**Powered omnidirectional hub wheel, two versions**

**Who and why**
- For builders of mobile robots, hospital beds and carts that must drive forwards and coast sideways in tight rooms.
- The motor sits in the hub and free rollers form the rim. Three or four wheels carry a platform.

**Versions, on one common motor**
- A: few rollers to wear out, 14 at most.
- B: all rollers come in one kind of ready-assembled unit, so a workshop stocks one spare.

**Targets per wheel**
- Diameter 215 mm. Stands out at most 80 mm from the chassis plate. Mass 3.5 kg.
- Carries 60 kg moving and 90 kg standing, even on one roller.
- 48 V: 10 N m at 170 rpm for half of every ten minutes in 25 °C air; 17 N m for starts; 5 N m without end at 50 °C.
- Floor contact stays on one line. Unloaded, the axle rises and falls by at most 0.3 mm.
- Rim structure lasts 2,000 km at 60 kg.

**Environment**
- -20 to +50 °C, dust, wet floors.

**Fits the vehicle**
- M16 x 1.5 shaft through a chassis plate of up to 7 mm.
- An M6 clearance hole 32 mm from the axle is free to take the reaction torque.
- The driver is in the vehicle. It gives three phases and 5 V, and reads three Hall signals and a 10k thermistor.
- The cable leaves on the chassis side.

**Volume and cost**
- 2,000 of each version a year.
- Works cost aim: 220 euros a wheel.

The designer's answer:

**What the floor asks of the wheel**

Ninety kilograms is 883 N, and it may stand on the very end of one roller. The force points at the wheel's axle, so it bends whatever holds that roller. At 10 N m the wheel pulls 10 / 0.1075 = 93 N. One turn covers 675 mm, so 2,000 km is about 3 million load cycles for each roller carrier.

**Turning the wheel without gears**

A small motor with a planetary gear would save copper, but adds gears, bearings and noise. Direct drive needs 10 N m / 47.5 mm = 210 N round a 95 x 30 mm stator, or 24 kPa, which an air-cooled motor can give. I choose an outer rotor with 27 teeth and 30 magnets. The steel ring behind the magnets is cast into the hub shell.

Each tooth has 32 turns, so two phases in series have 576. With about 1 T in the 0.5 mm gap, the torque per ampere is 2 x 576 x 0.030 x 0.0475 x 0.95 = 1.56 N m. Rated torque takes 6.5 A. Each phase uses 25 m of 0.8 mm wire, which gives 1.7 ohm between leads, or 2.4 ohm at 120 °C. At 48 V that leaves about 200 rpm before iron and switching losses.

I take 0.6 W/K for the closed hub, still to be tested. In 25 °C air a winding at 120 °C then sheds 57 W, which is 7.5 N m without end. At 50 °C it is 42 W and 6.5 N m.

**Closing the gaps in a ring of rollers**

Two offset rows of rollers would close the gaps, but the floor contact would jump sideways from row to row. So both versions have one row.

Twelve equal barrels of 33 mm diameter touch at their inner edges when they are about 41 mm long. With 5 mm for a support between them, 36 mm remains and the axle drops 0.47 mm in each gap. That fails the 0.3 mm target. The rollers must reach into each other.

Version A alternates six large barrels, 50 x 55 mm, with six small ones, 33 x 50 mm. The small ends reach into the hollow ends of the large ones. The drop is about 0.03 mm.

Version B has twelve brackets, each with a large and a small tapered roller back to back on one blade. A fork round every roller would put two walls into the rim where one blade will do. The small roller noses into the next large one. The widest gap, across the blade, is 7.6 mm between edge rounds: 3.8² / 215 = 0.07 mm of drop.

**Version A: steel between the barrels**

Six Y-shaped supports each hold a small barrel between two ears and take the shaft ends of both neighbouring large barrels. They are investment cast in 42CrMo4 and tempered, because their arms must be slim enough to lie inside turning rollers. Milling them from solid would work against the cost aim. Their feet rest on the 110 mm shell, so the wheel load goes into the hub by direct pressure. A 6 mm drive plate and a 3 mm front plate tie them together.

In a large barrel the two 6001 bearings stand 13 mm apart. With the load on the tread's end, its line crosses the roller's axis 21.8 mm from the middle. The nearer bearing takes 854 x (21.8 + 6.5) / 13 = 1,860 N, against a static rating of 2,360 N.

**Version B: one forged bracket**

The blade, two hollow stub axles and the foot are one piece of 7075-T6. With 883 N on the large roller's end, the blade sees about 17.6 N m on a section 33 x 5.7 mm. That is roughly 100 MPa standing and two thirds of it moving. Peaks in the stub's corner are higher and return every turn, which rules out a porous die casting. Forging also suits 24,000 brackets a year.

One long M3 screw holds each bracket between the shell's flange and a clamp ring. Two dowels stop it from tipping.

The 6903 at the tip of the large stub takes up to 851 x (22.8 - 8) / 6.8 = 1,850 N of its 2,550 N.

**Roller cores and treads**

The cost aim asks for moulded cores wherever the wall allows. The small barrel and large cone have room for PA6-GF30. The large barrel's thin cup and the small cone's 1 mm wall over its bearings need 6061-T6, turned from tube. All treads are TPU moulded over the cores, keyed by a ridge, crest or waist, because the drive pull acts along the roller's axis.

**A fixed axle that carries load, torque and cable**

The C45 axle holds a 6001 in front and a 6003 behind. An 8 mm bore takes the cable, so no slip ring is needed, and the leads emerge through a window in the collar. The weakest section is the M16 thread with its 13 mm flats: 883 N x 43 mm / 250 mm³ = 150 MPa. The nut's preload comes on top: 60 N m gives about 19 kN, or 180 MPa on 103 mm². Together that is 330 MPa, above the 305 MPa yield of normalised C45. The axle must therefore be quenched and tempered, for about 430 MPa, which its material doesn't call for yet.

A 6 mm torque washer on the flats carries an M6 stud into the chassis hole. At 17 N m the stud takes 530 N.

The stator carrier is die cast. Its press fit on the axle loosens when the aluminium is hot, so a key takes the torque.

**Castings shared by both versions**

One die serves both shells. They differ in the turned face, the paint and twelve dowel holes. Cover, axle, stator and magnets are common, so 4,000 motors a year pay for the dies, the stamping tool and the insulator mould.

**Sensors, leads and seals**

Three Hall latches sit in widened slot mouths and give 90 counts a turn. A thermistor lies in the end turns, so the driver can cut the current at 130 °C. Phase leads and signal leads leave the axle on opposite sides and are tied to the carrier's spokes. A lip seal on a hardened sleeve, two O-rings and a rubber cable sleeve close the hub. Bearings, seals, magnets, screws, dowels and plugs are bought.

**Putting it together and taking it apart**

The wound stator goes onto the axle, then the sensor board and cable. The magnets pull hard, so the stator enters the shell in a guided press. The cover follows, and the motor can be tested before it gets a rim.

Each rim is built as two half rings that slide together, then goes over the shell from the front. In version A a band draws the feet onto the shell before the support screws are tightened. In version B a worn unit is swapped by taking off the rim, lifting away its clamp ring and sliding the units apart. The screws that hold a rim to its motor enter from the chassis side, so the wheel must come off the vehicle first.

**Check against the brief**

- Versions: met. A has 12 rollers; B has 12 identical units.
- Diameter: met, 215 mm.
- Stand-out: met, 71.5 mm from chassis plate to outer face.
- Mass: missed. The estimate is about 4 kg a wheel against 3.5 kg. Half a kilogram won't come out cheaply, since iron and copper make the torque: can the buyer accept 4 kg?
- 60 kg moving and 90 kg standing on one roller: to be tested, version B only after a change to its large cone's bearings. The small cone's 6801 next to the blade sees about 1,060 N, just over its static rating of 1,040 N, if the tread's very end carries everything. In the same way the large cone's 6803 next to the blade sees about 1,620 N, also over its static rating. Catalogues allow a ball bearing that stands still about twice that rating. With 60 kg moving the two see 1,060 x 60 / 90 = 710 N and 1,620 x 60 / 90 = 1,080 N. A start at 17 N m pulls 17 / 0.1075 = 158 N along the tread, which adds up to 158 x 16 / 14.5 = 170 N and 158 x 24.5 / 6.8 = 570 N. The 6801 stays within its rating, but the 6803 reaches 1,650 N against 1,570 N, so the large cone needs a stronger bearing there, or more distance between its two, before release. The test must then include such starts and show that the races stay smooth.
- 10 N m at 170 rpm, half duty: to be tested. In 25 °C air the copper's mean heat is 49 W, which the assumed cooling holds at about 107 °C. At 50 °C the duty falls to about 40 %.
- 17 N m for starts: to be tested. It needs 11 A before saturation; 14 A is allowed.
- 5 N m without end at 50 °C: 6.5 N m calculated; to be tested with the hub's cooling.
- One contact line: met. Height change: 0.07 mm at worst by geometry, which leaves 0.23 mm for differences between moulded treads and for bearing play; to be measured on finished wheels.
- 2,000 km: to be tested. The bracket's estimated safety against fatigue is only 1.3. Version A's cast support has no such figure yet, and its arms need one before release.
- Temperature, dust and water: to be tested.
- Vehicle interfaces: met, M16 x 1.5, a plate of up to 7 mm, a stud at 32 mm, and the listed signals on a cable from the chassis side.
- Cost: not costed; both versions have to be priced against the 220 euros before the dies are ordered. The shared castings, moulded cores and cast supports serve it.

The wheel has no brake. It holds a slope only while the driver is powered. The platform therefore needs a spring-applied brake that presses on the floor when the current stops, because a locked hub would still let the rollers run sideways. Its force has to be worked out for the steepest wet ramp.

The model that follows has no floor brake. I hold back both versions until the brake and the open points above are settled.

design.py (build123d, millimetres) builds the pieces and their assembly, and ends with product, the parts list, where each made piece names the folder of its shop programs. Its other words: bodies: what moves as one, the first standing still; joins: how the copies of a body hold; joints: a tree, each at 0 in the pose drawn; rolls: how it runs on the floor; cables: drawn only; order: each copy with the way it comes from, and how far; show: about six seconds of the product at work; stands: false if it is held, hung or bolted down; mounted: what a wall, door or bench holds; along: threaded on before the wire is fixed; part_of: the larger machine; carries: the load of its use; yearly: how many are made in a year; spec: the ratings, loads, sizes and flows of such a product; drives: what moves each axis. Part 1 of 2:

FILE: design.py
"""Two 215 mm powered omnidirectional wheels on the same 48 V hub motor: one with barrel rollers, one with nested cones.

Motor and ring pieces have the axle on z, the outer face toward +z and the rollers' middle plane at z = 0.
Supports and brackets stand at the top of the wheel (x along the rim, y outward). Rollers turn about their own z.
"""
import math

from build123d import *


WHEEL_R = 107.5
NESTED_AT = (-149, 72)
BARREL_TURN, NESTED_TURN = 1, 181.5
LEAD = 0.5  # lead-in chamfers
GAP, CUT_PLAY, SLIP = 0.1, 0.3, 0.02  # end play; play a side in laser-cut holes; f7 under inner rings that slide on

# Shell
FACE_Z, FACE_R = 28.5, 45.5
RIM_R, RIM_H = 43.5, 0.5  # the grey shell's star lies this far behind a narrow rim
STEP_Z, CONE_R, CONE_BLEND, SHOULDER_ROUND = 19.5, 52, 2, 1
SHELL_R, FOOT_PLAY = 55, 0.05  # the seat of either roller ring, h7, and the play under each foot
FOOT_R, FOOT_RELIEF, FOOT_LEAD = SHELL_R + FOOT_PLAY, 0.3, 4  # the rear end of each foot is relieved, to lead it onto the shell
FLANGE_R, FLANGE_Z, JOINT_Z = 62, -15.5, -21
FLOOR_Z, FLOOR_R = 25, 43.5
THROAT_R, THROAT_Z = 49.3, 17
LIP_R = 51.2  # holds the cast-in ring
PETALS, PETAL_R, PETAL_DEPTH, PETAL_CORNER = 5, 42.7, 1.3, 3.8
RAY_APEX, RAY_ANGLE = 1, 14  # the raised rays between the petals
BUTTON_R, STAR_R, STAR_W = 6.5, 14, 2.6
FRONT_BOSS_R, RIB_W, RIB_H, RIB_DRAFT, RIB_FILLET = 17.5, 2.4, 3, 6, 0.6
RING_HOLES, RING_HOLE_R = 12, 58.5
DOWEL_D, DOWEL_L, DOWEL_SUNK, DOWEL_DRILL, DOWEL_TURN = 3, 8, 5, 2.8, -9  # ISO 2338, m6; the turn is from a bracket's screw toward its toe
DOWEL_SEAT, DOWEL_HOLE = DOWEL_D - 0.02, DOWEL_D + 0.03  # reamed: pressed into a bracket, sliding in the flange
DOWEL_ROOM, DOWEL_MOUTH = DOWEL_D + 0.1, DOWEL_D + 0.6  # in the clamp ring a dowel has room, so that the flange alone places each bracket
COVER_SCREWS, COVER_SCREW_R, COVER_SCREW_TURN = 6, 58.5, 15
M3, M3_CORE, M3_CLEAR, M3_LOOSE, M3_HEAD = 3, 2.5, 3.2, 3.4, 6.72

# Rotor and stator
STACK_REAR, SHEETS, SHEET_T = -16, 60, 0.5
STACK = SHEETS * SHEET_T
STACK_FRONT = STACK_REAR + STACK
IRON_R, IRON_BORE_R = 53, 50.5
POLES, MAGNET_T, MAGNET_BOND, MAGNET_JOINT = 30, 2.5, 0.08, 0.04  # the magnets close the ring, with a glue line behind and between them
AIR_GAP = 0.5
STATOR_R = IRON_BORE_R - MAGNET_T - AIR_GAP
STATOR_BORE_R, SLOT_ROOT_R = 28, 31
TEETH, TOOTH_W, SHOE_X, SHOE_TIP_R = 27, 4.4, 45.6, 46.4
TOOTH_PITCH = 360 / TEETH
SLOT_MOUTH, HALL_MOUTH = 2.2, 4.4
TAB_W, TAB_H = 4, 1.4  # keys the laminations to the carrier
INSULATOR_T, INSULATOR_H, INSULATOR_BORE_R, INSULATOR_WALL_R = 1, 4, 29.7, 31
TONGUES, TONGUE_R, TONGUE_L = 9, 32.1, 2
HORN_W, HORN_R = 6, 47
COIL_FROM, COIL_TO, COIL_ROUND, LINER = 32.3, 45.4, 1.8, 0.2  # the end turns' radius is COIL_ROUND times their thickness
PHASES, PHASE_TURN = 3, 3 * TOOTH_PITCH
PHASE_STARTS = [(k - 1) * PHASE_TURN - TOOTH_PITCH for k in range(PHASES)]  # so the Hall slots lie between groups of coils, where the phases change over
LINK_D, LINK_Z, LINK_FROM, LINK_TO = 1.2, 19, 35, 43  # the wire from one group of coils to the next

# Bearings (bore, outside, width), seals and their fits
BEARINGS = {"6001": (12, 28, 8), "6003": (17, 35, 10), "698": (8, 19, 6), "6801": (12, 21, 5), "6803": (17, 26, 5), "6903": (17, 30, 7)}
RING_CORNER = 0.3
FRONT_BEARING, REAR_BEARING = BEARINGS["6001"], BEARINGS["6003"]
FRONT_BEARING_Z, REAR_BEARING_Z = 16, -28
NOSE_Z = FRONT_BEARING_Z + FRONT_BEARING[2]
WAVE_OD, WAVE_ID, WAVE_T, WAVE_HIGH = 18, 12.2, 0.2, 0.8  # 1.4 high when free
WAVE_SEAT_Z = FRONT_BEARING_Z - WAVE_HIGH
SEAL = (22, 32, 7)
CORD, CORD_GROOVE = 1, 0.8  # both O-rings are squeezed by a fifth
COVER_RING, COVER_GROOVE_W, SLEEVE_RING, SLEEVE_GROOVE_W = 108, 1.5, 17, 1.3
SEAT_PRESS, JOURNAL_PRESS = 0.02, 0.006  # on the diameter: N7, k5
NYLON_PRESS, ALLOY_PRESS = 0.08, 0.02  # in the rollers' cores; N7 in aluminium
FRONT_SEAT_R, REAR_SEAT_R = (FRONT_BEARING[1] - SEAT_PRESS) / 2, (REAR_BEARING[1] - SEAT_PRESS) / 2
CIRCLIP_T, CIRCLIP_SLOT = 1, 1.1
CIRCLIPS = {12: (11.5, 3.3, 1.8, 1.7, 3.3), 17: (16.2, 3.8, 2.3, 1.7, 3.3)}  # DIN 471: groove, lug, back, plier hole, gap

# Cover
OVERALL_W = 64
BACK_Z = FACE_Z - OVERALL_W
SPIGOT_L, SPIGOT_PLAY = 3, 0.1
COVER_FLANGE_Z, COVER_Z, COVER_FLOOR_Z = -24, -33, -30.5
COVER_BORE_R, COVER_DOME_R, REAR_BOSS_R, SEAL_BOSS_R, COVER_RIBS = 50.2, 53.5, 20.5, 19, 6

# Axle
COLLAR_D, COLLAR_FRONT = 22, -4
COLLAR_REAR = REAR_BEARING_Z + REAR_BEARING[2]
HUB_D, HUB_PRESS, HUB_L = 17, 0.02, 15  # the press centres the carrier; key and circlip hold it
NOSE_PLAY, RELIEF = 0.01, 0.15  # the front inner ring slides under its wave washer; grinding reliefs
HUB_FRONT = COLLAR_FRONT + HUB_L
NOSE_D, SEAT_D, JOURNAL_D = FRONT_BEARING[0] - NOSE_PLAY, HUB_D + HUB_PRESS, REAR_BEARING[0] + JOURNAL_PRESS
AXLE_GROOVES = [(CIRCLIPS[HUB_D][0], HUB_FRONT), (NOSE_D - 2 * RELIEF, WAVE_SEAT_Z), (SEAT_D - 2 * RELIEF, COLLAR_FRONT), (JOURNAL_D - 2 * RELIEF, COLLAR_REAR - CIRCLIP_SLOT)]
MOUNT_Z, SHOULDER_Z, AXLE_END = -37, -36.5, -74  # the nut draws the chassis onto the seal sleeve, clear of the shoulder
SEAL_SLEEVE_BORE, SEAL_SLEEVE_L = JOURNAL_D + 0.04, REAR_BEARING_Z - MOUNT_Z
THREAD_D, THREAD_PITCH, THREAD_Z, FLATS = 16, 1.5, -42, 13  # M16 x 1.5 mounting shaft
CABLE_BORE, BORE_END, WINDOW_W, WINDOW_L, WINDOW_Z = 8, -12, 7, 10, -10.5
KEY_W, KEY_L, KEY_SHAFT_DEPTH, KEY_HUB_DEPTH = 5, 12, 3, 2.3  # DIN 6885 A
KEY_Z = COLLAR_FRONT + HUB_L / 2
WASHER_T, WASHER_D = 3, 30
ARM_T, ARM_L, ARM_D, STUD_D, STUD_L = 6, 32, 16, 6, 20
FLAT_PLAY, ARM_BORE_R, ARM_CORNER = 0.1, 8.7, 2  # the torque washer's hole is milled to the axle's flats
LOCK_NUTS = {THREAD_D: (24, 14.8, 19.6), STUD_D: (10, 5.2, 7)}  # ISO 10511: across flats, height of the hexagon, whole height

# Stator carrier and Hall board
CARRIER_R = STATOR_BORE_R - 0.05  # room for the retaining compound
CARRIER_HUB_R, CARRIER_RIM_R, CARRIER_FLANGE_R, CARRIER_FLANGE_T = 13, 24.6, 29.5, 4
SPOKES, SPOKE_W, SPOKE_T = 4, 8, 3.5
NOTCH_W, NOTCH_Z = 12, -9  # cable ways through the rim
POST_D, POST_R, POST_ANGLE, POST_Z = 6, 25.5, 30, -21.5
M2_5, M2_5_CORE, POST_TAP, POST_DRILL = 2.5, 2.05, 5.3, 7
BOARD_T, BOARD_R, BOARD_INNER_R, BOARD_ANGLE, BOARD_EAR_D, BOARD_HOLE = 1.6, 48.8, 33, 46, 7, 2.7
HALL_ANGLES, HALL_R, HALL_BODY, HALL_LEAD, HALL_PITCH, HALL_DRILL = (-40, 0, 40), 46.6, (1.5, 4.1, 3), 0.4, 1.27, 0.75
NTC_ANGLE, NTC_R, NTC_BODY, NTC_PITCH, NTC_DRILL = HALL_ANGLES[-1], 36.5, (1.8, 3), 1.9, 0.7  # the thermistor lies between the end turns of two phases
SOCKET_R, SOCKET, PLUG = 34.5, (6.1, 12.8, 2), (5.4, 9.5, 1.4)  # Molex Pico-Lock 1.5, six poles
PLUG_OUT = 2

# Cable
CABLE_D, PHASE_D, SIGNAL_D, STAR_D = 6.5, 2, 2.6, 1
SLEEVE_IN, SLEEVE_OUT, SLEEVE_D, SLEEVE_PLUG_D = 8, 14, 11, 8.3  # the bore squeezes its wall by a sixth
TIE_R, TIE_W, TIE_T, LEADS_Z = 17, 2.5, 1, -8
MOTOR_PLUG_D, MOTOR_PLUG_L, MOTOR_PLUG_AT = 13, 45, (35, 112)  # it passes through the nut and the torque washer

# Barrel wheel
PAIRS = 6
PAIR_ANGLE = 180 / PAIRS
BIG_BARREL_R, BIG_BARREL_HALF, BIG_BARREL_GROOVES = 25, 27.5, ((-16.5, -5.5, 5.5, 16.5), 4, 1.8)  # grooves: places, width, depth
SMALL_BARREL_R, SMALL_BARREL_HALF, SMALL_BARREL_GROOVES = 16.5, 25, ((-14.3, -4.6, 4.6, 14.3), 3.4, 1.8)
BIG_BARREL_Y, SMALL_BARREL_Y = WHEEL_R - BIG_BARREL_R, WHEEL_R - SMALL_BARREL_R
TREAD_EDGE, GROOVE_ROUND, GROOVE_FLANK = 0.8, 0.4, 10
BIG_BARREL_BEARING, SMALL_BARREL_BEARING = BEARINGS["6001"], BEARINGS["698"]
BARREL_CORE_HALF, BARREL_CORE_R, BARREL_MOUTH_R, BARREL_LIP_R = 22, 19.8, 18.3, 19.5
BARREL_HUB_HALF, BARREL_CUP_R, BARREL_CUP_ROOT = 10.5, 15.8, 1.5
BARREL_WAIST_R, BARREL_WAIST_HALF, BARREL_FLARE_HALF = 17.5, 7, 16  # the waist keys the tread
SMALL_CORE_R, RIDGE_W, RIDGE_H = 11.7, 3, 0.6  # the ridge keys the tread
SHAFT_D, SHAFT_COLLAR_D, SHAFT_END_D, SHAFT_HALF, SHAFT_BORE, SHAFT_ROOT = BIG_BARREL_BEARING[0] + JOURNAL_PRESS, 15, 8, 14.8, 5, 0.4
EARS_W, PIN_GRIP, PIN_HEAD_D, PIN_END, PIN_HOLE = 59.5, 60, 10, 1.5, SMALL_BARREL_BEARING[0]
E_CLIP, E_CLIP_SLOT = (6, 12, 0.7), 0.75  # DIN 6799: groove, outside, thickness
PLATE_T, DRIVE_PLATE_T = 3, 6
SUPPORT_HALF = -FLANGE_Z - DRIVE_PLATE_T
PLATE_SCREW_R, PLATE_TOP, PLATE_TOP_HALF, NECK_Y, NECK_HALF = 67, 73, 9.6, 65.7, 5.4
PLATE_WAIST_R, DRIVE_WAIST_R = 58, 58.6
FOOT_HALF, FOOT_Y, FOOT_WINDOW = 10, 61, (14, 5, 59.8)  # the window's length, width and height
ARM_W, ARM_END_W, ARM_TAPER_X, ARM_TOP, ARM_UNDER = 18.4, 13, 13, 76.5, ((0, 67.5), (17, 67.5), (26, 70.5))
EAR_D, BOSS_D, PAD_D, PAD_PLAY, RUN_GAP = ARM_END_W, 14, 11, 0.15, 0.7
SOCKET_D, SOCKET_DEPTH, PLATE_TAP = SHAFT_END_D + 0.04, 4.5, 8

# Nested wheel
BRACKETS = 12
BIG_CONE_R, BIG_CONE_END, BIG_CONE_GROOVES = 24.5, 28.5, ((11, 19.8), 2, 1.2)
SMALL_CONE_R, SMALL_CONE_END, SMALL_CONE_GROOVES = 16, 22.5, ((9.2, 16), 2, 1.2)
BIG_CONE_Y, SMALL_CONE_Y = WHEEL_R - BIG_CONE_R, WHEEL_R - SMALL_CONE_R
BLADE_HALF, BLADE_R, CONE_START = 2.2, 18, 3
BIG_CONE_BEARINGS, SMALL_CONE_BEARINGS = (BEARINGS["6803"], BEARINGS["6903"]), (BEARINGS["6801"], BEARINGS["6801"])  # next to the blade, and at the tip
BIG_STUB_D, SMALL_STUB_D = BIG_CONE_BEARINGS[0][0], SMALL_CONE_BEARINGS[0][0]
BIG_CONE_HUB, SMALL_CONE_HUB = (5.5, 18.3), (CONE_START, SMALL_CONE_END)  # each pair of bearings, from face to face; the large pair's pad holds its shoulder away from the bending blade
CONE_CORE_START, CONE_CORE_END, CONE_CORE_R, CONE_CREST, CONE_MOUTH_R, CONE_LIP_R = 4.5, 25, (17.4, 19.4, 18.9), 15, 16, 18.5  # the crest keys the tread
BLADE_BOSS_R, BLADE_BOSS_H, CONE_DISH_R = 16, 3.5, 19.5  # the blade thickens into the dished face of the large cone
STUB_TIP, STUB_PAD, STUB_ROOTS, STUB_BORES, STUB_FLOOR = 2.1, 2.8, (2, 0.5), (13, 6), 9  # large and small; the bores end STUB_FLOOR from the blade's middle
TIP_NOTCH_W, TIP_NOTCH_DROP, TIP_NOTCH_FLOOR = 6, 3.3, BIG_CONE_HUB[1] + CIRCLIP_T  # across the large stub's tip, below its axis
BRACKET_TURN = 2.5  # from a bracket's screw back to its blade
SLOPE_Y, TOE, HEEL, SLOPE_BLEND = 70.4, (18.3, 56.1), (-9, 57.2), 11
CLAMP_R, CLAMP_Z, CLAMP_T = 61.5, 11, 5
SCALLOP_D, SCALLOP_BITE, SCALLOP_DEPTH, SCALLOP_TURN = 18, 1.3, 1.8, 7.5  # in the clamp ring's rear edge; the turn is from a bracket's screw toward its large cone
SCALLOP_AT_R = CLAMP_R - SCALLOP_BITE + SCALLOP_D / 2
FOOT_TOP, FOOT_STOCK, FORGED_SOLE, FORGE_DRAFT, FORGE_ROUND = 63, 1.6, 50, 3, 1.5


def polar(r, angle):
    return r * math.cos(math.radians(angle)), r * math.sin(math.radians(angle))


def swung(x, y, angle):
    """The point (x, y), turned about the origin."""
    turned = Vector(x, y).rotate(Axis.Z, angle)
    return turned.X, turned.Y


def slope(angle):
    return math.tan(math.radians(angle))


def rim(z, y):
    """Radius, z from its crown, of a roller whose axis lies y from the axle: its outline is the wheel's circle."""
    return math.sqrt(WHEEL_R**2 - z**2) - y


def section(*points, mirrored=False):
    """Half a section through (r, z) points, to revolve about z; mirrored adds the same points below z = 0."""
    points = [*points, *((r, -z) for r, z in reversed(points) if mirrored and z)]
    with BuildSketch(Plane.XZ) as sketch:
        with BuildLine():
            Polyline(*points, close=True)
        make_face()
    return sketch.sketch


def rib(r0, r1, root, tip, width, draft):
    """A radial rib from r0 to r1, which thins by its draft from z = root to z = tip."""
    thin, foot, sunk = width / 2 - abs(tip - root) * slope(draft), width / 2 + RIB_FILLET, root - math.copysign(GAP, tip - root)
    side = [(foot, sunk), (foot, root), (width / 2, root), (thin, tip)]
    with BuildPart() as blade:
        with BuildSketch(Plane.YZ.offset(r0)) as profile:
            with BuildLine():
                Polyline(*side, *[(-x, z) for x, z in reversed(side)], close=True)
            make_face()
            fillet(profile.vertices().filter_by(lambda v: abs(v.X) < foot - GAP), RIB_FILLET)
        extrude(amount=r1 - r0, dir=(1, 0, 0))
    return blade.part


# ---------------------------------------------------------------- motor

def petals():
    with BuildSketch(Plane.XY.offset(FACE_Z)) as pattern:
        Circle(PETAL_R)
        with PolarLocations(RAY_APEX, PETALS, start_angle=90):
            Polygon((0, 0), polar(CONE_R, -RAY_ANGLE), polar(CONE_R, RAY_ANGLE), align=None, mode=Mode.SUBTRACT)
        fillet(pattern.vertices(), PETAL_CORNER)
        Circle(BUTTON_R, mode=Mode.SUBTRACT)
        with PolarLocations(STAR_R / 2, PETALS, start_angle=-90):
            SlotOverall(STAR_R, STAR_W, mode=Mode.SUBTRACT)
    return pattern.sketch


def shell_rib():
    return rib(FRONT_BOSS_R - 1, FLOOR_R + 3, FLOOR_Z, FLOOR_Z - RIB_H, RIB_W, RIB_DRAFT)


def blended(outline, *corners):
    """A section with a radius at each (r, z, radius)."""
    with BuildSketch(Plane.XZ) as sketch:
        add(Plane.XZ.to_local_coords(outline))
        for r, z, radius in corners:
            fillet(sketch.vertices().sort_by_distance((r, z, 0))[0], radius)
    return sketch.sketch


def shell_body(face):
    """Both shells are one casting; face is the turned outline of its front, from the axis outward."""
    seat = FRONT_SEAT_R
    outline = section(
        *face, (FACE_R, FACE_Z), (CONE_R, STEP_Z), (SHELL_R, STEP_Z),
        (SHELL_R, FLANGE_Z), (FLANGE_R, FLANGE_Z), (FLANGE_R, JOINT_Z), (IRON_R + LEAD, JOINT_Z), (IRON_R, JOINT_Z + LEAD),
        (IRON_R, JOINT_Z + SPIGOT_L + LEAD), (LIP_R, JOINT_Z + SPIGOT_L + LEAD), (LIP_R, STACK_REAR), (IRON_R, STACK_REAR),
        (IRON_R, STACK_FRONT), (THROAT_R + 0.3, STACK_FRONT), (THROAT_R, THROAT_Z), (FLOOR_R, FLOOR_Z),
        (FRONT_BOSS_R + 1.5, FLOOR_Z), (FRONT_BOSS_R + 0.5, FLOOR_Z - 1), (FRONT_BOSS_R, FRONT_BEARING_Z),
        (seat + LEAD, FRONT_BEARING_Z), (seat, FRONT_BEARING_Z + LEAD), (seat, NOSE_Z), (seat - 2.5, NOSE_Z),
        (seat - 3.5, FLOOR_Z), (0, FLOOR_Z))
    with BuildPart() as shell:
        revolve(blended(outline, (CONE_R, STEP_Z, CONE_BLEND), (SHELL_R, STEP_Z, SHOULDER_ROUND)), axis=Axis.Z)
        with PolarLocations(0, PETALS, start_angle=90):
            add(shell_rib())
        extrude(petals(), amount=-PETAL_DEPTH, mode=Mode.SUBTRACT)
        with BuildSketch(Plane.XY.offset(JOINT_Z)):
            with PolarLocations(RING_HOLE_R, RING_HOLES):
                Circle(M3_CLEAR / 2)
            with PolarLocations(COVER_SCREW_R, COVER_SCREWS, COVER_SCREW_TURN):
                Circle(M3 / 2)
        extrude(amount=FLANGE_Z - JOINT_Z, mode=Mode.SUBTRACT)
    return shell.part


BLACK_FACE = [(0, FACE_Z)]
GREY_FACE = [(0, FACE_Z - RIM_H), (RIM_R - RIM_H, FACE_Z - RIM_H), (RIM_R, FACE_Z)]


def make_black_shell():
    with BuildPart() as shell:
        add(shell_body(BLACK_FACE))
        with Locations((0, 0, FLANGE_Z)), PolarLocations(RING_HOLE_R, BRACKETS, DOWEL_TURN):  # for the brackets' dowels
            CounterSinkHole(DOWEL_HOLE / 2, DOWEL_MOUTH / 2, FLANGE_Z - JOINT_Z, counter_sink_angle=90)
    return shell.part


def make_grey_shell():
    return shell_body(GREY_FACE)


def make_rotor_ring():
    with BuildPart() as ring:
        revolve(section((IRON_BORE_R, STACK_REAR), (IRON_R, STACK_REAR), (IRON_R, STACK_FRONT), (IRON_BORE_R, STACK_FRONT)), axis=Axis.Z)
    return ring.part


def make_magnet():
    """An arc with radial flanks: each is set against the one before and the shell's shoulder."""
    back, face = IRON_BORE_R - MAGNET_BOND, IRON_BORE_R - MAGNET_T
    arc = 360 / POLES - math.degrees(MAGNET_JOINT / face)
    with BuildPart() as magnet:
        with BuildSketch(Plane.XY.offset(STACK_REAR)):
            Circle(back)
            Circle(face, mode=Mode.SUBTRACT)
            Polygon((0, 0), polar(2 * back, -arc / 2), polar(2 * back, arc / 2), align=None, mode=Mode.INTERSECT)
        extrude(amount=STACK)
    return magnet.part


def cover_rib():
    return rib(REAR_BOSS_R - 1, COVER_BORE_R + 1, COVER_FLOOR_Z, COVER_FLOOR_Z + RIB_H, RIB_W, RIB_DRAFT)


def make_cover():
    spigot, seat, seal, top = IRON_R - SPIGOT_PLAY / 2, REAR_SEAT_R, SEAL[1] / 2, JOINT_Z + SPIGOT_L
    with BuildPart() as cover:
        revolve(section(
            (seal, REAR_BEARING_Z), (seal, BACK_Z + LEAD), (seal + LEAD, BACK_Z), (SEAL_BOSS_R, BACK_Z), (SEAL_BOSS_R + 2, COVER_Z),
            (COVER_DOME_R - 4, COVER_Z), (COVER_DOME_R - 0.5, COVER_Z + 3.5), (COVER_DOME_R, COVER_FLANGE_Z - 1), (COVER_DOME_R + 1, COVER_FLANGE_Z),
            (FLANGE_R, COVER_FLANGE_Z), (FLANGE_R, JOINT_Z), (spigot, JOINT_Z), (spigot, top - LEAD), (spigot - LEAD, top),
            (COVER_BORE_R + 0.5, top), (COVER_BORE_R, COVER_FLOOR_Z + 2), (COVER_BORE_R - 2, COVER_FLOOR_Z),
            (REAR_BOSS_R + 1.6, COVER_FLOOR_Z), (REAR_BOSS_R + 0.6, COVER_FLOOR_Z + 1), (REAR_BOSS_R, COLLAR_REAR),
            (seat + LEAD, COLLAR_REAR), (seat, COLLAR_REAR - LEAD), (seat, REAR_BEARING_Z)), axis=Axis.Z)
        with PolarLocations(0, COVER_RIBS):
            add(cover_rib())
        with BuildSketch(Plane.XY.offset(COVER_FLANGE_Z)):
            with PolarLocations(RING_HOLE_R, RING_HOLES):
                Circle(M3_CLEAR / 2)
            with PolarLocations(COVER_SCREW_R, COVER_SCREWS, COVER_SCREW_TURN):
                Circle(M3_CLEAR / 2)
        extrude(amount=JOINT_Z - COVER_FLANGE_Z, mode=Mode.SUBTRACT)
        with BuildSketch(Plane.XY.offset(JOINT_Z)):  # the O-ring's groove lies inside all the screws
            Circle((COVER_RING + CORD + COVER_GROOVE_W) / 2)
            Circle((COVER_RING + CORD - COVER_GROOVE_W) / 2, mode=Mode.SUBTRACT)
        extrude(amount=-CORD_GROOVE, mode=Mode.SUBTRACT)
    return cover.part


def make_axle():
    nose, seat, journal, shank, bore = NOSE_D / 2, SEAT_D / 2, JOURNAL_D / 2, THREAD_D / 2, CABLE_BORE / 2
    with BuildPart() as axle:
        revolve(section(
            (0, NOSE_Z), (nose - LEAD, NOSE_Z), (nose, NOSE_Z - LEAD), (nose, WAVE_SEAT_Z), (seat - LEAD, WAVE_SEAT_Z), (seat, WAVE_SEAT_Z - LEAD),
            (seat, COLLAR_FRONT), (COLLAR_D / 2, COLLAR_FRONT), (COLLAR_D / 2, COLLAR_REAR), (journal, COLLAR_REAR),
            (journal, SHOULDER_Z + 1), (shank, SHOULDER_Z), (shank, AXLE_END + 1.2), (shank - 1.2, AXLE_END),
            (bore + LEAD, AXLE_END), (bore, AXLE_END + LEAD), (bore, BORE_END), (0, BORE_END + bore * slope(20))), axis=Axis.Z)
        for d, z in AXLE_GROOVES:
            revolve(section((d / 2, z), (COLLAR_D, z), (COLLAR_D, z + CIRCLIP_SLOT), (d / 2, z + CIRCLIP_SLOT)), axis=Axis.Z, mode=Mode.SUBTRACT)
        with Locations(*[(side * (FLATS / 2 + 2), 0, (SHOULDER_Z + AXLE_END) / 2) for side in (1, -1)]):
            Box(4, THREAD_D, SHOULDER_Z - AXLE_END, mode=Mode.SUBTRACT)
        with BuildSketch(Plane.YZ):  # the cores leave by this window
            with Locations((0, WINDOW_Z)):
                SlotOverall(WINDOW_L, WINDOW_W, rotation=90)
        extrude(amount=COLLAR_D, both=True, mode=Mode.SUBTRACT)
        with BuildSketch(Plane.YZ.offset(HUB_D / 2 - KEY_SHAFT_DEPTH)):
            with Locations((0, KEY_Z)):
                SlotOverall(KEY_L, KEY_W, rotation=90)
        extrude(amount=KEY_W, mode=Mode.SUBTRACT)
    return axle.part


def make_seal_sleeve():
    bore, track = SEAL_SLEEVE_BORE / 2, SEAL[0] / 2
    with BuildPart() as sleeve:
        revolve(section((bore, 0), (track, 0), (track, SEAL_SLEEVE_L - 1), (track - 0.4, SEAL_SLEEVE_L), (bore + 0.3, SEAL_SLEEVE_L), (bore, SEAL_SLEEVE_L - 0.3)), axis=Axis.Z)
        with Locations((0, 0, SEAL_SLEEVE_L / 2)):
            Cylinder(SLEEVE_RING / 2 + CORD_GROOVE, SLEEVE_GROOVE_W, mode=Mode.SUBTRACT)
    return sleeve.part


POSTS = [polar(POST_R, 180 + side * POST_ANGLE) for side in (1, -1)]


def carrier_notches():
    with BuildPart() as notches:
        with BuildSketch(Plane.YZ), Locations((0, NOTCH_Z)):
            Trapezoid(NOTCH_W + 2, NOTCH_Z - POST_Z, 84, align=(Align.CENTER, Align.MAX))
        extrude(amount=CARRIER_FLANGE_R + 1, both=True)
    return notches.part


def carrier_casting(outline):
    """Hub, spokes and rim inside a turned outline, with the two cable notches and the posts for the Hall board."""
    web_front, lean = COLLAR_FRONT + SPOKE_T, 2.5
    with BuildPart() as casting:
        revolve(outline, axis=Axis.Z)
        with BuildSketch(Plane.XY.offset(web_front)) as windows:
            Circle(CARRIER_RIM_R - 1)
            Circle(CARRIER_HUB_R + 1.5, mode=Mode.SUBTRACT)
            with PolarLocations(CARRIER_RIM_R / 2, SPOKES):
                Rectangle(CARRIER_RIM_R, SPOKE_W, mode=Mode.SUBTRACT)
            fillet(windows.vertices(), 2)
        extrude(amount=-SPOKE_T - 1, taper=-6, mode=Mode.SUBTRACT)
        add(carrier_notches(), mode=Mode.SUBTRACT)
        with BuildPart():
            with Locations(*[(x, y, POST_Z) for x, y in POSTS]):
                Cone(POST_D / 2, POST_D / 2 + (web_front - POST_Z) * slope(lean), web_front - POST_Z, align=(Align.CENTER, Align.CENTER, Align.MIN))
            revolve(section((CARRIER_RIM_R + 2, STACK_REAR - 1), (STATOR_R, STACK_REAR - 1), (STATOR_R, STACK_FRONT), (CARRIER_RIM_R + 2, STACK_FRONT)), axis=Axis.Z, mode=Mode.SUBTRACT)
    return casting.part


def carrier_inside():
    """The cast faces of the carrier: from the rim's front end to the hub's, and from the hub's rear face to the flange."""
    web_front, flange = COLLAR_FRONT + SPOKE_T, STACK_REAR - CARRIER_FLANGE_T
    front = [(CARRIER_RIM_R + 0.7, STACK_FRONT), (CARRIER_RIM_R, web_front + 1), (CARRIER_RIM_R - 0.8, web_front), (CARRIER_HUB_R + 1.3, web_front),
             (CARRIER_HUB_R + 0.5, web_front + 1), (CARRIER_HUB_R, HUB_FRONT)]
    rear = [(CARRIER_RIM_R - 0.8, COLLAR_FRONT), (CARRIER_RIM_R, COLLAR_FRONT - 1), (CARRIER_RIM_R + 0.7, flange), (CARRIER_FLANGE_R - 0.2, flange)]
    return front, rear


def make_stator_carrier():
    bore, (front, rear) = HUB_D / 2, carrier_inside()
    outline = section(*front, (bore + LEAD, HUB_FRONT), (bore, HUB_FRONT - LEAD), (bore, COLLAR_FRONT + LEAD), (bore + LEAD, COLLAR_FRONT), *rear,
                      (CARRIER_FLANGE_R, STACK_REAR), (CARRIER_R, STACK_REAR), (CARRIER_R, STACK_FRONT - LEAD), (CARRIER_R - LEAD, STACK_FRONT))
    with BuildPart() as carrier:
        add(carrier_casting(outline))
        with Locations((0, 0, COLLAR_FRONT)):
            Box(bore + KEY_HUB_DEPTH, KEY_W, HUB_L, align=(Align.MIN, Align.CENTER, Align.MIN), mode=Mode.SUBTRACT)
        with BuildSketch(Plane.XZ.offset(-(STATOR_BORE_R - TAB_H - GAP))):  # groove for the laminations' tabs
            with Locations((0, STACK_REAR - CARRIER_FLANGE_T)):
                Rectangle(TAB_W + 2 * GAP, STACK + CARRIER_FLANGE_T, align=(Align.CENTER, Align.MIN))
        extrude(amount=-TAB_W, mode=Mode.SUBTRACT)
        with Locations(*[Location((x, y, POST_Z), (180, 0, 0)) for x, y in POSTS]):
            Hole(M2_5 / 2, POST_TAP)
            Hole(M2_5_CORE / 2, POST_DRILL)
    return carrier.part


def slot_outline(mouth, reach=STATOR_R + 1):
    """Corners of one winding slot, which lies along x."""
    half = TOOTH_PITCH / 2
    root = swung(math.sqrt(SLOT_ROOT_R**2 - TOOTH_W**2 / 4), -TOOTH_W / 2, half)
    side = [root, swung(SHOE_X, -TOOTH_W / 2, half), (SHOE_TIP_R if mouth == SLOT_MOUTH else HALL_R - HALL_BODY[0] / 2, mouth / 2), (reach, mouth / 2)]
    return [(x, -y) for x, y in side] + side[::-1]


def slots():
    """Angle and mouth of each slot; three are wider and hold the Hall sensors."""
    angles = [(k + 0.5) * TOOTH_PITCH for k in range(TEETH)]
    return [(a, HALL_MOUTH if round(a - 180, 3) in HALL_ANGLES else SLOT_MOUTH) for a in angles]


def make_lamination():
    with BuildPart() as lamination:
        with BuildSketch():
            Circle(STATOR_R)
            Circle(STATOR_BORE_R, mode=Mode.SUBTRACT)
            with Locations((0, STATOR_BORE_R)):
                Rectangle(TAB_W, 2 * TAB_H)
            for angle, mouth in slots():
                Polygon(*slot_outline(mouth), rotation=angle, align=None, mode=Mode.SUBTRACT)
        extrude(amount=SHEET_T)
    return lamination.part


def make_end_insulator():
    root_x, root_y = slot_outline(SLOT_MOUTH)[-1]
    with BuildPart() as insulator:
        with BuildSketch():
            Circle(TONGUE_R + GAP)
            with PolarLocations(SLOT_ROOT_R - 1, TEETH):
                Rectangle(SHOE_X - SLOT_ROOT_R + 1, TOOTH_W, align=(Align.MIN, Align.CENTER))
            Circle(INSULATOR_BORE_R, mode=Mode.SUBTRACT)
        extrude(amount=INSULATOR_T)
        revolve(section((INSULATOR_BORE_R, INSULATOR_T), (INSULATOR_WALL_R, INSULATOR_T), (INSULATOR_WALL_R - 0.1, INSULATOR_H), (INSULATOR_BORE_R + 0.1, INSULATOR_H)), axis=Axis.Z)
        with BuildSketch():  # horns keep the turns off the air gap
            with PolarLocations(SHOE_X, TEETH):
                Rectangle(HORN_R - SHOE_X, HORN_W, align=(Align.MIN, Align.CENTER))
        extrude(amount=INSULATOR_H - 1)
        with BuildSketch(Plane.XY.offset(INSULATOR_T)):  # tongues locate it in the roots of the slots
            with PolarLocations(root_x + 0.15, TONGUES, start_angle=180):
                Rectangle(TONGUE_R - root_x - GAP, 2 * root_y - 2 * GAP, align=(Align.MIN, Align.CENTER))
        extrude(amount=-INSULATOR_T - TONGUE_L)
    return insulator.part


def coil_build(x):
    """Thickness of a coil at x along its tooth: it fills half of the slot."""
    return x * slope(TOOTH_PITCH / 2) - GAP - TOOTH_W / 2 - LINER


def coil_end(x):
    return STACK_REAR - INSULATOR_T - coil_build(x)


def make_phase_winding():
    """Nine coils of 32 turns of 0.8 mm wire, in three groups, wound from one length; the middle coil of a group runs the other way."""
    middle, eye = (STACK_REAR + STACK_FRONT) / 2, (TOOTH_W + 2 * LINER, STACK + 2 * INSULATOR_T)
    with BuildPart() as coil:
        for x in (COIL_FROM, COIL_TO):
            with BuildSketch(Plane.YZ.offset(x)), Locations((0, middle)):
                RectangleRounded(eye[0] + 2 * coil_build(x), eye[1] + 2 * coil_build(x), COIL_ROUND * coil_build(x))
        loft()
        with Locations((0, 0, middle)):
            Box(2 * STATOR_R, *eye, mode=Mode.SUBTRACT)
    span = 120 - 2 * TOOTH_PITCH
    with BuildPart() as link:
        with BuildLine():
            path = Spline(*[(*polar(LINK_FROM + (LINK_TO - LINK_FROM) * k / 6, span * k / 6), LINK_Z) for k in range(7)])
        with BuildSketch(Plane(path @ 0, z_dir=path % 0)):
            Circle(LINK_D / 2)
        sweep()
        with Locations(*[(*polar(r, a), LINK_Z + LINK_D * 0.7) for r, a in ((LINK_FROM, 0), (LINK_TO, span))]):
            Cylinder(LINK_D * 0.7, LINK_Z + LINK_D * 0.7 - STACK_FRONT - INSULATOR_T - 0.5, align=(Align.CENTER, Align.CENTER, Align.MAX))
    with BuildPart() as winding:
        for group in range(3):
            with PolarLocations(0, 3, 120 * group, 3 * TOOTH_PITCH):
                add(coil.part)
            with PolarLocations(COIL_TO - 2, 2, 120 * group + TOOTH_PITCH / 2, 2 * TOOTH_PITCH), Locations((0, 0, STACK_FRONT - 1)):
                Box(LINK_D, LINK_D, LINK_D)  # the wire crosses to the next tooth
        with PolarLocations(0, 2, 2 * TOOTH_PITCH, 240):
            add(link.part)
    return winding.part


def hall_pads():
    return [swung(HALL_R, k * HALL_PITCH, a) for a in HALL_ANGLES for k in (-1, 0, 1)]


def board_outline():
    with BuildSketch() as outline:
        Circle(BOARD_R)
        Circle(BOARD_INNER_R, mode=Mode.SUBTRACT)
        Polygon((0, 0), polar(2 * BOARD_R, -BOARD_ANGLE), polar(2 * BOARD_R, BOARD_ANGLE), align=None, mode=Mode.INTERSECT)
        with PolarLocations(POST_R + BOARD_EAR_D, 2, -POST_ANGLE, 4 * POST_ANGLE):
            SlotCenterToCenter(2 * BOARD_EAR_D, BOARD_EAR_D)
        fillet(outline.vertices().filter_by(lambda v: math.hypot(v.X, v.Y) > BOARD_INNER_R - GAP), 1.5)
    return outline.sketch


def make_hall_board():
    with BuildPart() as board:
        extrude(board_outline(), amount=BOARD_T)
        with BuildSketch():
            with Locations(polar(POST_R, POST_ANGLE), polar(POST_R, -POST_ANGLE)):
                Circle(BOARD_HOLE / 2)
            with Locations(*hall_pads()):
                Circle(HALL_DRILL / 2)
            with Locations(*[polar(NTC_R + side * NTC_PITCH / 2, NTC_ANGLE) for side in (1, -1)]):
                Circle(NTC_DRILL / 2)
        extrude(amount=BOARD_T, mode=Mode.SUBTRACT)
    return board.part


def flats_hole(stock=0.0):
    with BuildSketch() as hole:
        Circle(ARM_BORE_R - stock)
        Rectangle(FLATS + FLAT_PLAY - 2 * stock, WASHER_D, mode=Mode.INTERSECT)
        fillet(hole.vertices(), ARM_CORNER - stock)
    return hole.sketch


def make_torque_washer():
    with BuildPart() as washer:
        with BuildSketch() as outline:
            Circle(WASHER_D / 2)
            with Locations((0, ARM_L / 2)):
                SlotCenterToCenter(ARM_L, ARM_D, rotation=90)
            fillet(outline.vertices().filter_by(lambda v: 0 < v.Y < WASHER_D / 2), 5)
            with Locations((0, ARM_L)):  # the stud that ties the arm to the chassis lies flush on the wheel's side
                Circle(STUD_D / 2, mode=Mode.SUBTRACT)
        extrude(amount=ARM_T)
        extrude(flats_hole(), amount=ARM_T, dir=(0, 0, 1), mode=Mode.SUBTRACT)
    return washer.part


# ---------------------------------------------------------------- rollers

def tread_outline(y, start, end, grooves):
    """Half the section of a whole roller, from its axis out to the grooved tread."""
    places, width, depth = grooves
    with BuildSketch(Plane.XZ) as outline:
        with Locations((-y, 0)):
            Circle(WHEEL_R)
        with Locations((0, start)):
            Rectangle(WHEEL_R, end - start, align=(Align.MIN, Align.MIN), mode=Mode.INTERSECT)
        fillet(outline.vertices().filter_by(lambda v: v.X > 1), TREAD_EDGE)
        for z in places:
            with Locations((rim(z, y) - depth, z)):
                low, high = width / 2 - depth * slope(GROOVE_FLANK), width / 2 + depth * slope(GROOVE_FLANK)
                Polygon((0, -low), (2 * depth, -high), (2 * depth, high), (0, low), align=None, mode=Mode.SUBTRACT)
        fillet(outline.vertices().filter_by(lambda v: any(abs(v.Y - z) < width / 2 + GAP for z in places)), GROOVE_ROUND)
    return outline.sketch


def ridge(r, z=0):
    """The keying ridge on a core of radius r, from its upper foot to its lower."""
    return [(r, z + RIDGE_W / 2), (r + RIDGE_H, z + RIDGE_W / 2 - RIDGE_H), (r + RIDGE_H, z - RIDGE_W / 2 + RIDGE_H), (r, z - RIDGE_W / 2)]


BIG_BARREL_SKIN = [(BARREL_CORE_R, BARREL_CORE_HALF), (BARREL_CORE_R, BARREL_FLARE_HALF), (BARREL_WAIST_R, BARREL_WAIST_HALF)]
SMALL_BARREL_SKIN = [(SMALL_CORE_R - 0.4, SMALL_BARREL_HALF), *ridge(SMALL_CORE_R)[:2]]
BIG_CONE_SKIN = [(CONE_CORE_R[2], CONE_CORE_END), (CONE_CORE_R[1], CONE_CREST), (CONE_CORE_R[0], CONE_CORE_START)]
SMALL_CONE_SKIN = [(SMALL_CORE_R - 0.2, SMALL_CONE_END), *ridge(SMALL_CORE_R - 0.2, sum(SMALL_CONE_HUB) / 2), (SMALL_CORE_R - 0.2, CONE_START)]


def tread(outline, hollow):
    with BuildPart() as part:
        revolve(outline, axis=Axis.Z)
        revolve(hollow, axis=Axis.Z, mode=Mode.SUBTRACT)
    return part.part


def big_barrel_outline():
    return tread_outline(BIG_BARREL_Y, -BIG_BARREL_HALF, BIG_BARREL_HALF, BIG_BARREL_GROOVES)


def small_barrel_outline():
    return tread_outline(SMALL_BARREL_Y, -SMALL_BARREL_HALF, SMALL_BARREL_HALF, SMALL_BARREL_GROOVES)


def big_cone_outline():
    return tread_outline(BIG_CONE_Y, CONE_START, BIG_CONE_END, BIG_CONE_GROOVES)


def small_cone_outline():
    return tread_outline(SMALL_CONE_Y, CONE_START, SMALL_CONE_END, SMALL_CONE_GROOVES)


def make_large_barrel_tread():
    return tread(big_barrel_outline(), section((0, BIG_BARREL_HALF), (BARREL_LIP_R, BIG_BARREL_HALF), (BARREL_MOUTH_R + 0.5, BARREL_CORE_HALF), *BIG_BARREL_SKIN, mirrored=True))


def make_small_barrel_tread():
    return tread(small_barrel_outline(), section((0, SMALL_BARREL_HALF), *SMALL_BARREL_SKIN, mirrored=True))


def make_large_cone_tread():
    return tread(big_cone_outline(), section((0, BIG_CONE_END), (CONE_LIP_R, BIG_CONE_END), (CONE_MOUTH_R + 0.5, CONE_CORE_END), *BIG_CONE_SKIN, (CONE_DISH_R, CONE_START), (0, CONE_START)))


def make_small_cone_tread():
    return tread(small_cone_outline(), section((0, SMALL_CONE_END), *SMALL_CONE_SKIN, (0, CONE_START)))


def shoulder_r(bearing):
    """A core's shoulder touches only the outer ring."""
    return bearing[1] / 2 - 1.2


def bearing_seat(bearing, press, face, way, lead=LEAD):
    """A seat in a core, from its shoulder to its mouth at z = face, which opens toward way."""
    r, stop = (bearing[1] - press) / 2, face - way * bearing[2]
    return [(r, stop), (r, face - way * lead), (r + lead, face)]


def big_barrel_bore():
    """The upper half of a large barrel's inside: shoulder, seat, and the cup that takes the support and the small barrel's end."""
    seat = bearing_seat(BIG_BARREL_BEARING, ALLOY_PRESS, BARREL_HUB_HALF, 1)
    return [(shoulder_r(BIG_BARREL_BEARING), seat[0][1]), *seat, (BARREL_CUP_R, BARREL_HUB_HALF), (BARREL_MOUTH_R, BARREL_CORE_HALF)]


def make_large_barrel_core():
    outline = section(*big_barrel_bore(), *BIG_BARREL_SKIN, mirrored=True)
    with BuildPart() as core:
        revolve(blended(outline, *[(BARREL_CUP_R, side * BARREL_HUB_HALF, BARREL_CUP_ROOT) for side in (1, -1)]), axis=Axis.Z)
    return core.part


def make_small_barrel_core():
    seat, bore = bearing_seat(SMALL_BARREL_BEARING, NYLON_PRESS, SMALL_BARREL_HALF, 1), shoulder_r(SMALL_BARREL_BEARING)
    with BuildPart() as core:
        revolve(section((bore - 0.2, 0), (bore + 0.2, seat[0][1]), *seat, *SMALL_BARREL_SKIN, mirrored=True), axis=Axis.Z)
    return core.part


def make_large_cone_core():
    near, far = (bearing_seat(*seat) for seat in zip(BIG_CONE_BEARINGS, [NYLON_PRESS] * 2, BIG_CONE_HUB, (-1, 1)))
    bore = shoulder_r(BIG_CONE_BEARINGS[0])
    with BuildPart() as core:
        revolve(section(*near[::-1], (bore + GAP, near[0][1]), (bore, far[0][1]), *far, (CONE_MOUTH_R, CONE_CORE_END), *BIG_CONE_SKIN), axis=Axis.Z)
    return core.part


def small_cone_bore():
    near, far = (bearing_seat(*seat, RING_CORNER) for seat in zip(SMALL_CONE_BEARINGS, [ALLOY_PRESS] * 2, SMALL_CONE_HUB, (-1, 1)))
    bore = shoulder_r(SMALL_CONE_BEARINGS[0]) + 0.4
    return [*near[::-1], (bore, near[0][1]), (bore, far[0][1]), *far]


def make_small_cone_core():
    with BuildPart() as core:
        revolve(section(*small_cone_bore(), *SMALL_CONE_SKIN), axis=Axis.Z)
    return core.part


# ---------------------------------------------------------------- barrel ring

def shaft_outline():
    """The upper half of a barrel shaft's outside: the end that lies in a socket, the journal and the collar."""
    end, r, collar = SHAFT_END_D / 2, SHAFT_D / 2, BARREL_HUB_HALF - BIG_BARREL_BEARING[2]
    return [(end - LEAD, SHAFT_HALF), (end, SHAFT_HALF - LEAD), (end, BARREL_HUB_HALF), (r - LEAD, BARREL_HUB_HALF), (r, BARREL_HUB_HALF - LEAD), (r, collar), (SHAFT_COLLAR_D / 2, collar)]


def make_barrel_shaft():
    outline = section((SHAFT_BORE / 2, SHAFT_HALF), *shaft_outline(), mirrored=True)
    with BuildPart() as shaft:
        revolve(blended(outline, *[(SHAFT_END_D / 2, side * BARREL_HUB_HALF, SHAFT_ROOT) for side in (1, -1)]), axis=Axis.Z)
    return shaft.part


def make_roller_pin():
    r, head, groove = (PIN_HOLE - SLIP) / 2, -EARS_W / 2, PIN_GRIP - EARS_W / 2
    tip = groove + E_CLIP_SLOT + PIN_END
    with BuildPart() as pin:
        revolve(section((0, head - PIN_END), (PIN_HEAD_D / 2, head - PIN_END), (PIN_HEAD_D / 2, head), (r, head), (r, groove), (E_CLIP[0] / 2, groove),
                        (E_CLIP[0] / 2, groove + E_CLIP_SLOT), (r, groove + E_CLIP_SLOT), (r, tip - LEAD), (r - LEAD, tip), (0, tip)), axis=Axis.Z)
    return pin.part


def lip_room():
    """What the wall and lip of a large barrel sweep, with the running gap."""
    outside, end = BIG_BARREL_R + RUN_GAP, BIG_BARREL_HALF + 2 * RUN_GAP
    wall = section((BARREL_CUP_R - RUN_GAP, BARREL_HUB_HALF), (BARREL_MOUTH_R - RUN_GAP, BARREL_CORE_HALF), (BARREL_LIP_R - 0.4, end), (outside, end), (outside, BARREL_HUB_HALF))
    with BuildPart() as room:
        revolve(blended(wall, (BARREL_LIP_R, end, 2)), axis=Axis.Z)
    return room.part


def saddle_room():
    """What a small barrel sweeps, with the running gap."""
    with BuildPart() as room:
        with BuildSketch():
            Circle(WHEEL_R + RUN_GAP)
            with Locations((0, SMALL_BARREL_Y)):
                Rectangle(2 * (SMALL_BARREL_HALF + RUN_GAP), WHEEL_R, align=(Align.CENTER, Align.MIN), mode=Mode.INTERSECT)
        revolve(axis=Axis((0, SMALL_BARREL_Y, 0), (1, 0, 0)))
    return room.part


def foot_room(rear, front):
    """The shell, with the play and the relief under a foot that lies from z = rear to front."""
    with BuildPart() as room:
        revolve(section((0, rear), (FOOT_R + FOOT_RELIEF, rear), (FOOT_R + FOOT_RELIEF, rear + FOOT_LEAD), (FOOT_R, rear + FOOT_LEAD), (FOOT_R, front), (0, front)), axis=Axis.Z)
    return room.part


def socket_plane(side):
    """The face of a support on which a large barrel's inner ring bears; its normal points into that barrel."""
    frame = Rot(0, 0, -side * PAIR_ANGLE) * Pos(-side * (BARREL_HUB_HALF + PAD_PLAY), BIG_BARREL_Y)
    return Plane(frame.position, x_dir=(0, 0, 1), z_dir=Vector(side, 0, 0).rotate(Axis.Z, -side * PAIR_ANGLE))

def support_body(stock=0.0):
    """The Y of a support, without its holes; stock lies on the faces that are milled. Its arms are a trough round the small barrel, widest at their root."""
    ear_in, ear_out, pin = SMALL_BARREL_HALF + RUN_GAP, EARS_W / 2, SMALL_BARREL_Y
    with BuildPart() as body:
        with BuildSketch():
            with BuildLine():
                Polyline(*ARM_UNDER, (ear_out, ARM_TOP), (ear_out, pin), (ear_in, pin), (ear_in, ARM_TOP), (0, ARM_TOP))
                mirror(about=Plane.YZ)
            make_face()
        extrude(amount=ARM_W / 2, both=True)
        with BuildSketch(Plane.XZ):
            plan = [(ARM_TAPER_X, ARM_W / 2), (ear_in, ARM_END_W / 2), (EARS_W, ARM_END_W / 2)]
            plan += [(x, -z) for x, z in plan[::-1]]
            Polygon(*plan, *[(-x, -z) for x, z in plan], align=None)
        extrude(amount=WHEEL_R, both=True, mode=Mode.INTERSECT)
        with Locations(*[Rot(0, 0, side * PAIR_ANGLE) * stub_frame(side, BIG_BARREL_Y) for side in (1, -1)]):
            add(lip_room(), mode=Mode.SUBTRACT)
        with BuildSketch():
            side = [(FOOT_HALF, SHELL_R - 5), (FOOT_HALF, FOOT_Y), (NECK_HALF, NECK_Y + 0.5), (NECK_HALF, NECK_Y + 3), (NECK_HALF + 2, PLATE_TOP)]
            Polygon(*side, *[(-x, y) for x, y in side[::-1]], align=None)
            Circle(FOOT_R - stock, mode=Mode.SUBTRACT)
            with Locations((0, FOOT_WINDOW[2])):
                SlotOverall(*FOOT_WINDOW[:2], mode=Mode.SUBTRACT)
        extrude(amount=SUPPORT_HALF + stock, both=True)
        with BuildPart():
            with Locations(socket_plane(1), socket_plane(-1)), Locations((0, 0, stock)):
                Cylinder(BOSS_D / 2, SOCKET_DEPTH + 1 + stock, align=(Align.CENTER, Align.CENTER, Align.MAX))
            with Locations((0, pin)):  # room for the pin's head and clip
                Box(2 * EARS_W, E_CLIP[1] + 2 * LEAD, 2 * BOSS_D, mode=Mode.SUBTRACT)
        add(saddle_room(), mode=Mode.SUBTRACT)
        for side in (1, -1):
            with BuildSketch(Plane.YZ.offset(side * ear_in)), Locations((pin, 0)):
                Circle(EAR_D / 2)
            extrude(amount=side * (ear_out - ear_in))
            with BuildSketch(Plane.YZ.offset(side * ear_in)), Locations((pin, 0)):
                Circle(PAD_D / 2)
            extrude(amount=-side * (RUN_GAP - PAD_PLAY + stock))
    return body.part


def make_roller_support():
    with BuildPart() as support:
        add(support_body())
        add(foot_room(-SUPPORT_HALF, SUPPORT_HALF), mode=Mode.SUBTRACT)
        with Locations(Plane((0, SMALL_BARREL_Y, 0), z_dir=(1, 0, 0))):
            Cylinder(PIN_HOLE / 2, EARS_W, mode=Mode.SUBTRACT)
        with Locations(socket_plane(1), socket_plane(-1)):
            CounterSinkHole(SOCKET_D / 2, SOCKET_D / 2 + LEAD, SOCKET_DEPTH, counter_sink_angle=90)
        with Locations((0, PLATE_SCREW_R)):
            Hole(M3_CORE / 2)
        with Locations((0, PLATE_SCREW_R, SUPPORT_HALF), (0, PLATE_SCREW_R, -SUPPORT_HALF)):
            Hole(M3 / 2, PLATE_TAP)
    return support.part


def plate_outline(waist):
    """A hexagon with hollow sides that follow the large barrels, and a dovetail under each small one."""
    with BuildSketch() as outline:
        with BuildLine():
            for k in range(PAIRS):
                a = 2 * PAIR_ANGLE * k
                Polyline(swung(NECK_Y, -NECK_HALF, a), swung(PLATE_TOP, -PLATE_TOP_HALF, a), swung(PLATE_TOP, PLATE_TOP_HALF, a), swung(NECK_Y, NECK_HALF, a))
                ThreePointArc(swung(NECK_Y, NECK_HALF, a), polar(waist, a + PAIR_ANGLE), swung(NECK_Y, -NECK_HALF, a + 2 * PAIR_ANGLE))
        make_face()
        fillet(outline.vertices(), 0.6)
    return outline.sketch


def make_carrier_plate():
    with BuildPart() as plate:
        extrude(plate_outline(PLATE_WAIST_R), amount=PLATE_T, dir=(0, 0, 1))
        Hole(SHELL_R + CUT_PLAY)
        with Locations((0, 0, PLATE_T)), PolarLocations(PLATE_SCREW_R, PAIRS):
            CounterSinkHole(M3_CLEAR / 2, M3_HEAD / 2, counter_sink_angle=90)
    return plate.part


def make_drive_plate():
    with BuildPart() as plate:
        extrude(plate_outline(DRIVE_WAIST_R), amount=DRIVE_PLATE_T, dir=(0, 0, 1))
        Hole(SHELL_R + CUT_PLAY)
        with PolarLocations(RING_HOLE_R, PAIRS):
            Hole(M3 / 2)
        with PolarLocations(PLATE_SCREW_R, PAIRS):  # the supports float on these until their feet sit on the shell
            Hole(M3_LOOSE / 2)
    return plate.part


# ---------------------------------------------------------------- nested ring

STUBS = [(-1, BIG_CONE_Y, BIG_STUB_D, BIG_CONE_HUB, BLADE_BOSS_H, STUB_ROOTS[0], STUB_BORES[0]),  # side, height, diameter, bearings' faces, blade's face, root, bore
         (1, SMALL_CONE_Y, SMALL_STUB_D, SMALL_CONE_HUB, BLADE_HALF, STUB_ROOTS[1], STUB_BORES[1])]
BRACKET_SCREW_AT, BRACKET_DOWEL_AT = polar(RING_HOLE_R, 90 - BRACKET_TURN), polar(RING_HOLE_R, 90 - BRACKET_TURN + DOWEL_TURN)
DOWEL_DEPTH = DOWEL_L - DOWEL_SUNK + LEAD  # in the clamp ring


def stub_frame(side, y):
    return Pos(0, y) * Rot(0, 90 * side, 0)


def bracket_body():
    """Foot and blade of a bracket as forged, drafted to both sides of the blade."""
    front, rear = CLAMP_Z + FOOT_STOCK, FLANGE_Z - FOOT_STOCK
    heel, toe = [(x, FORGED_SOLE + abs(x) * slope(FORGE_DRAFT)) for x in (HEEL[0], TOE[0])]
    with BuildPart() as body:
        with BuildSketch() as side:
            Polygon(heel, (0, FORGED_SOLE), toe, TOE, (BLADE_HALF, SLOPE_Y), (BLADE_HALF, WHEEL_R), (-BLADE_HALF, WHEEL_R), (-BLADE_HALF, HEEL[1] + 0.6), HEEL, align=None)
            for corner, radius in (((BLADE_HALF, SLOPE_Y), SLOPE_BLEND), ((-BLADE_HALF, HEEL[1]), 1), (TOE, FORGE_ROUND), (HEEL, FORGE_ROUND)):
                fillet(side.vertices().sort_by_distance((*corner, 0))[0], radius)
        extrude(amount=WHEEL_R, both=True)
        with BuildPart(mode=Mode.INTERSECT):
            with BuildSketch(Plane.YZ) as blade:
                with BuildLine():
                    head = CenterArc((BIG_CONE_Y, 0), BLADE_R, -100, 200)
                    Polyline(head @ 1, (FOOT_TOP + 3, front), (SHELL_R - 10, front), (SHELL_R - 10, rear), (FOOT_TOP + 3, rear), head @ 0)
                make_face()
            extrude(blade.sketch, amount=TOE[0] + 1, taper=FORGE_DRAFT, both=True)
        with Locations(stub_frame(-1, BIG_CONE_Y)), Locations((0, 0, BLADE_HALF)):
            Cone(BLADE_BOSS_R + 1.5, BLADE_BOSS_R, BLADE_BOSS_H - BLADE_HALF, align=(Align.CENTER, Align.CENTER, Align.MIN))
    return body.part


def stub(d, hub, face, root, bore):
    """A hollow stub axle on its pad, with a radius at both steps and the groove for its circlip."""
    (near, far), r, pad, groove = hub, (d - SLIP) / 2, (d + STUB_PAD) / 2, CIRCLIPS[d][0] / 2
    tip = far + STUB_TIP
    outline = section((0, 0), (pad + 2 * root, 0), (pad + 2 * root, face), (pad, face), (pad, near), (r, near), (r, far), (groove, far), (groove, far + CIRCLIP_SLOT),
                      (r, far + CIRCLIP_SLOT), (r, tip - RING_CORNER), (r - RING_CORNER, tip), (bore / 2, tip), (bore / 2, STUB_FLOOR), (0, STUB_FLOOR))
    with BuildPart() as axle:
        revolve(blended(outline, (pad, face, root), (r, near, RING_CORNER)), axis=Axis.Z)
    return axle.part


def make_roller_bracket():
    with BuildPart() as bracket:
        add(bracket_body())
        Hole(FOOT_R)
        for z, way in ((CLAMP_Z, Align.MIN), (FLANGE_Z, Align.MAX)):  # milled faces of the foot
            with Locations((0, FOOT_TOP, z)):
                Box(4 * TOE[0], SHELL_R, 3, align=(Align.CENTER, Align.MAX, way), mode=Mode.SUBTRACT)
        add(foot_room(FLANGE_Z, CLAMP_Z), mode=Mode.SUBTRACT)
        for side, y, *sizes in STUBS:
            with Locations(stub_frame(side, y)):
                add(stub(*sizes))
        with Locations((-TIP_NOTCH_FLOOR, BIG_CONE_Y - TIP_NOTCH_DROP)):  # running room for the next small cone
            Box(STUB_TIP, TIP_NOTCH_W, 2 * BIG_STUB_D, align=(Align.MAX, Align.CENTER, Align.CENTER), mode=Mode.SUBTRACT)
        with Locations(BRACKET_SCREW_AT):
            Hole(M3_CLEAR / 2)
        with Locations((*BRACKET_DOWEL_AT, CLAMP_Z), Location((*BRACKET_DOWEL_AT, FLANGE_Z), (180, 0, 0))):  # two dowels keep the toe down
            CounterSinkHole(DOWEL_SEAT / 2, DOWEL_MOUTH / 2, DOWEL_SUNK, counter_sink_angle=90)
            Hole(DOWEL_DRILL / 2, DOWEL_SUNK + LEAD)
    return bracket.part


def make_clamp_ring():
    with BuildPart() as ring:
        Cylinder(CLAMP_R, CLAMP_T, align=(Align.CENTER, Align.CENTER, Align.MIN))
        Hole(SHELL_R + CUT_PLAY)
        with PolarLocations(RING_HOLE_R, BRACKETS):
            Hole(M3 / 2)
        with PolarLocations(RING_HOLE_R, BRACKETS, DOWEL_TURN), Locations(Rot(180, 0, 0)):  # blind
            CounterSinkHole(DOWEL_ROOM / 2, DOWEL_MOUTH / 2, DOWEL_DEPTH, counter_sink_angle=90)
        with BuildSketch(), PolarLocations(SCALLOP_AT_R, BRACKETS, SCALLOP_TURN):  # running room for the large cones
            Circle(SCALLOP_D / 2)
        extrude(amount=SCALLOP_DEPTH, mode=Mode.SUBTRACT)
    return ring.part
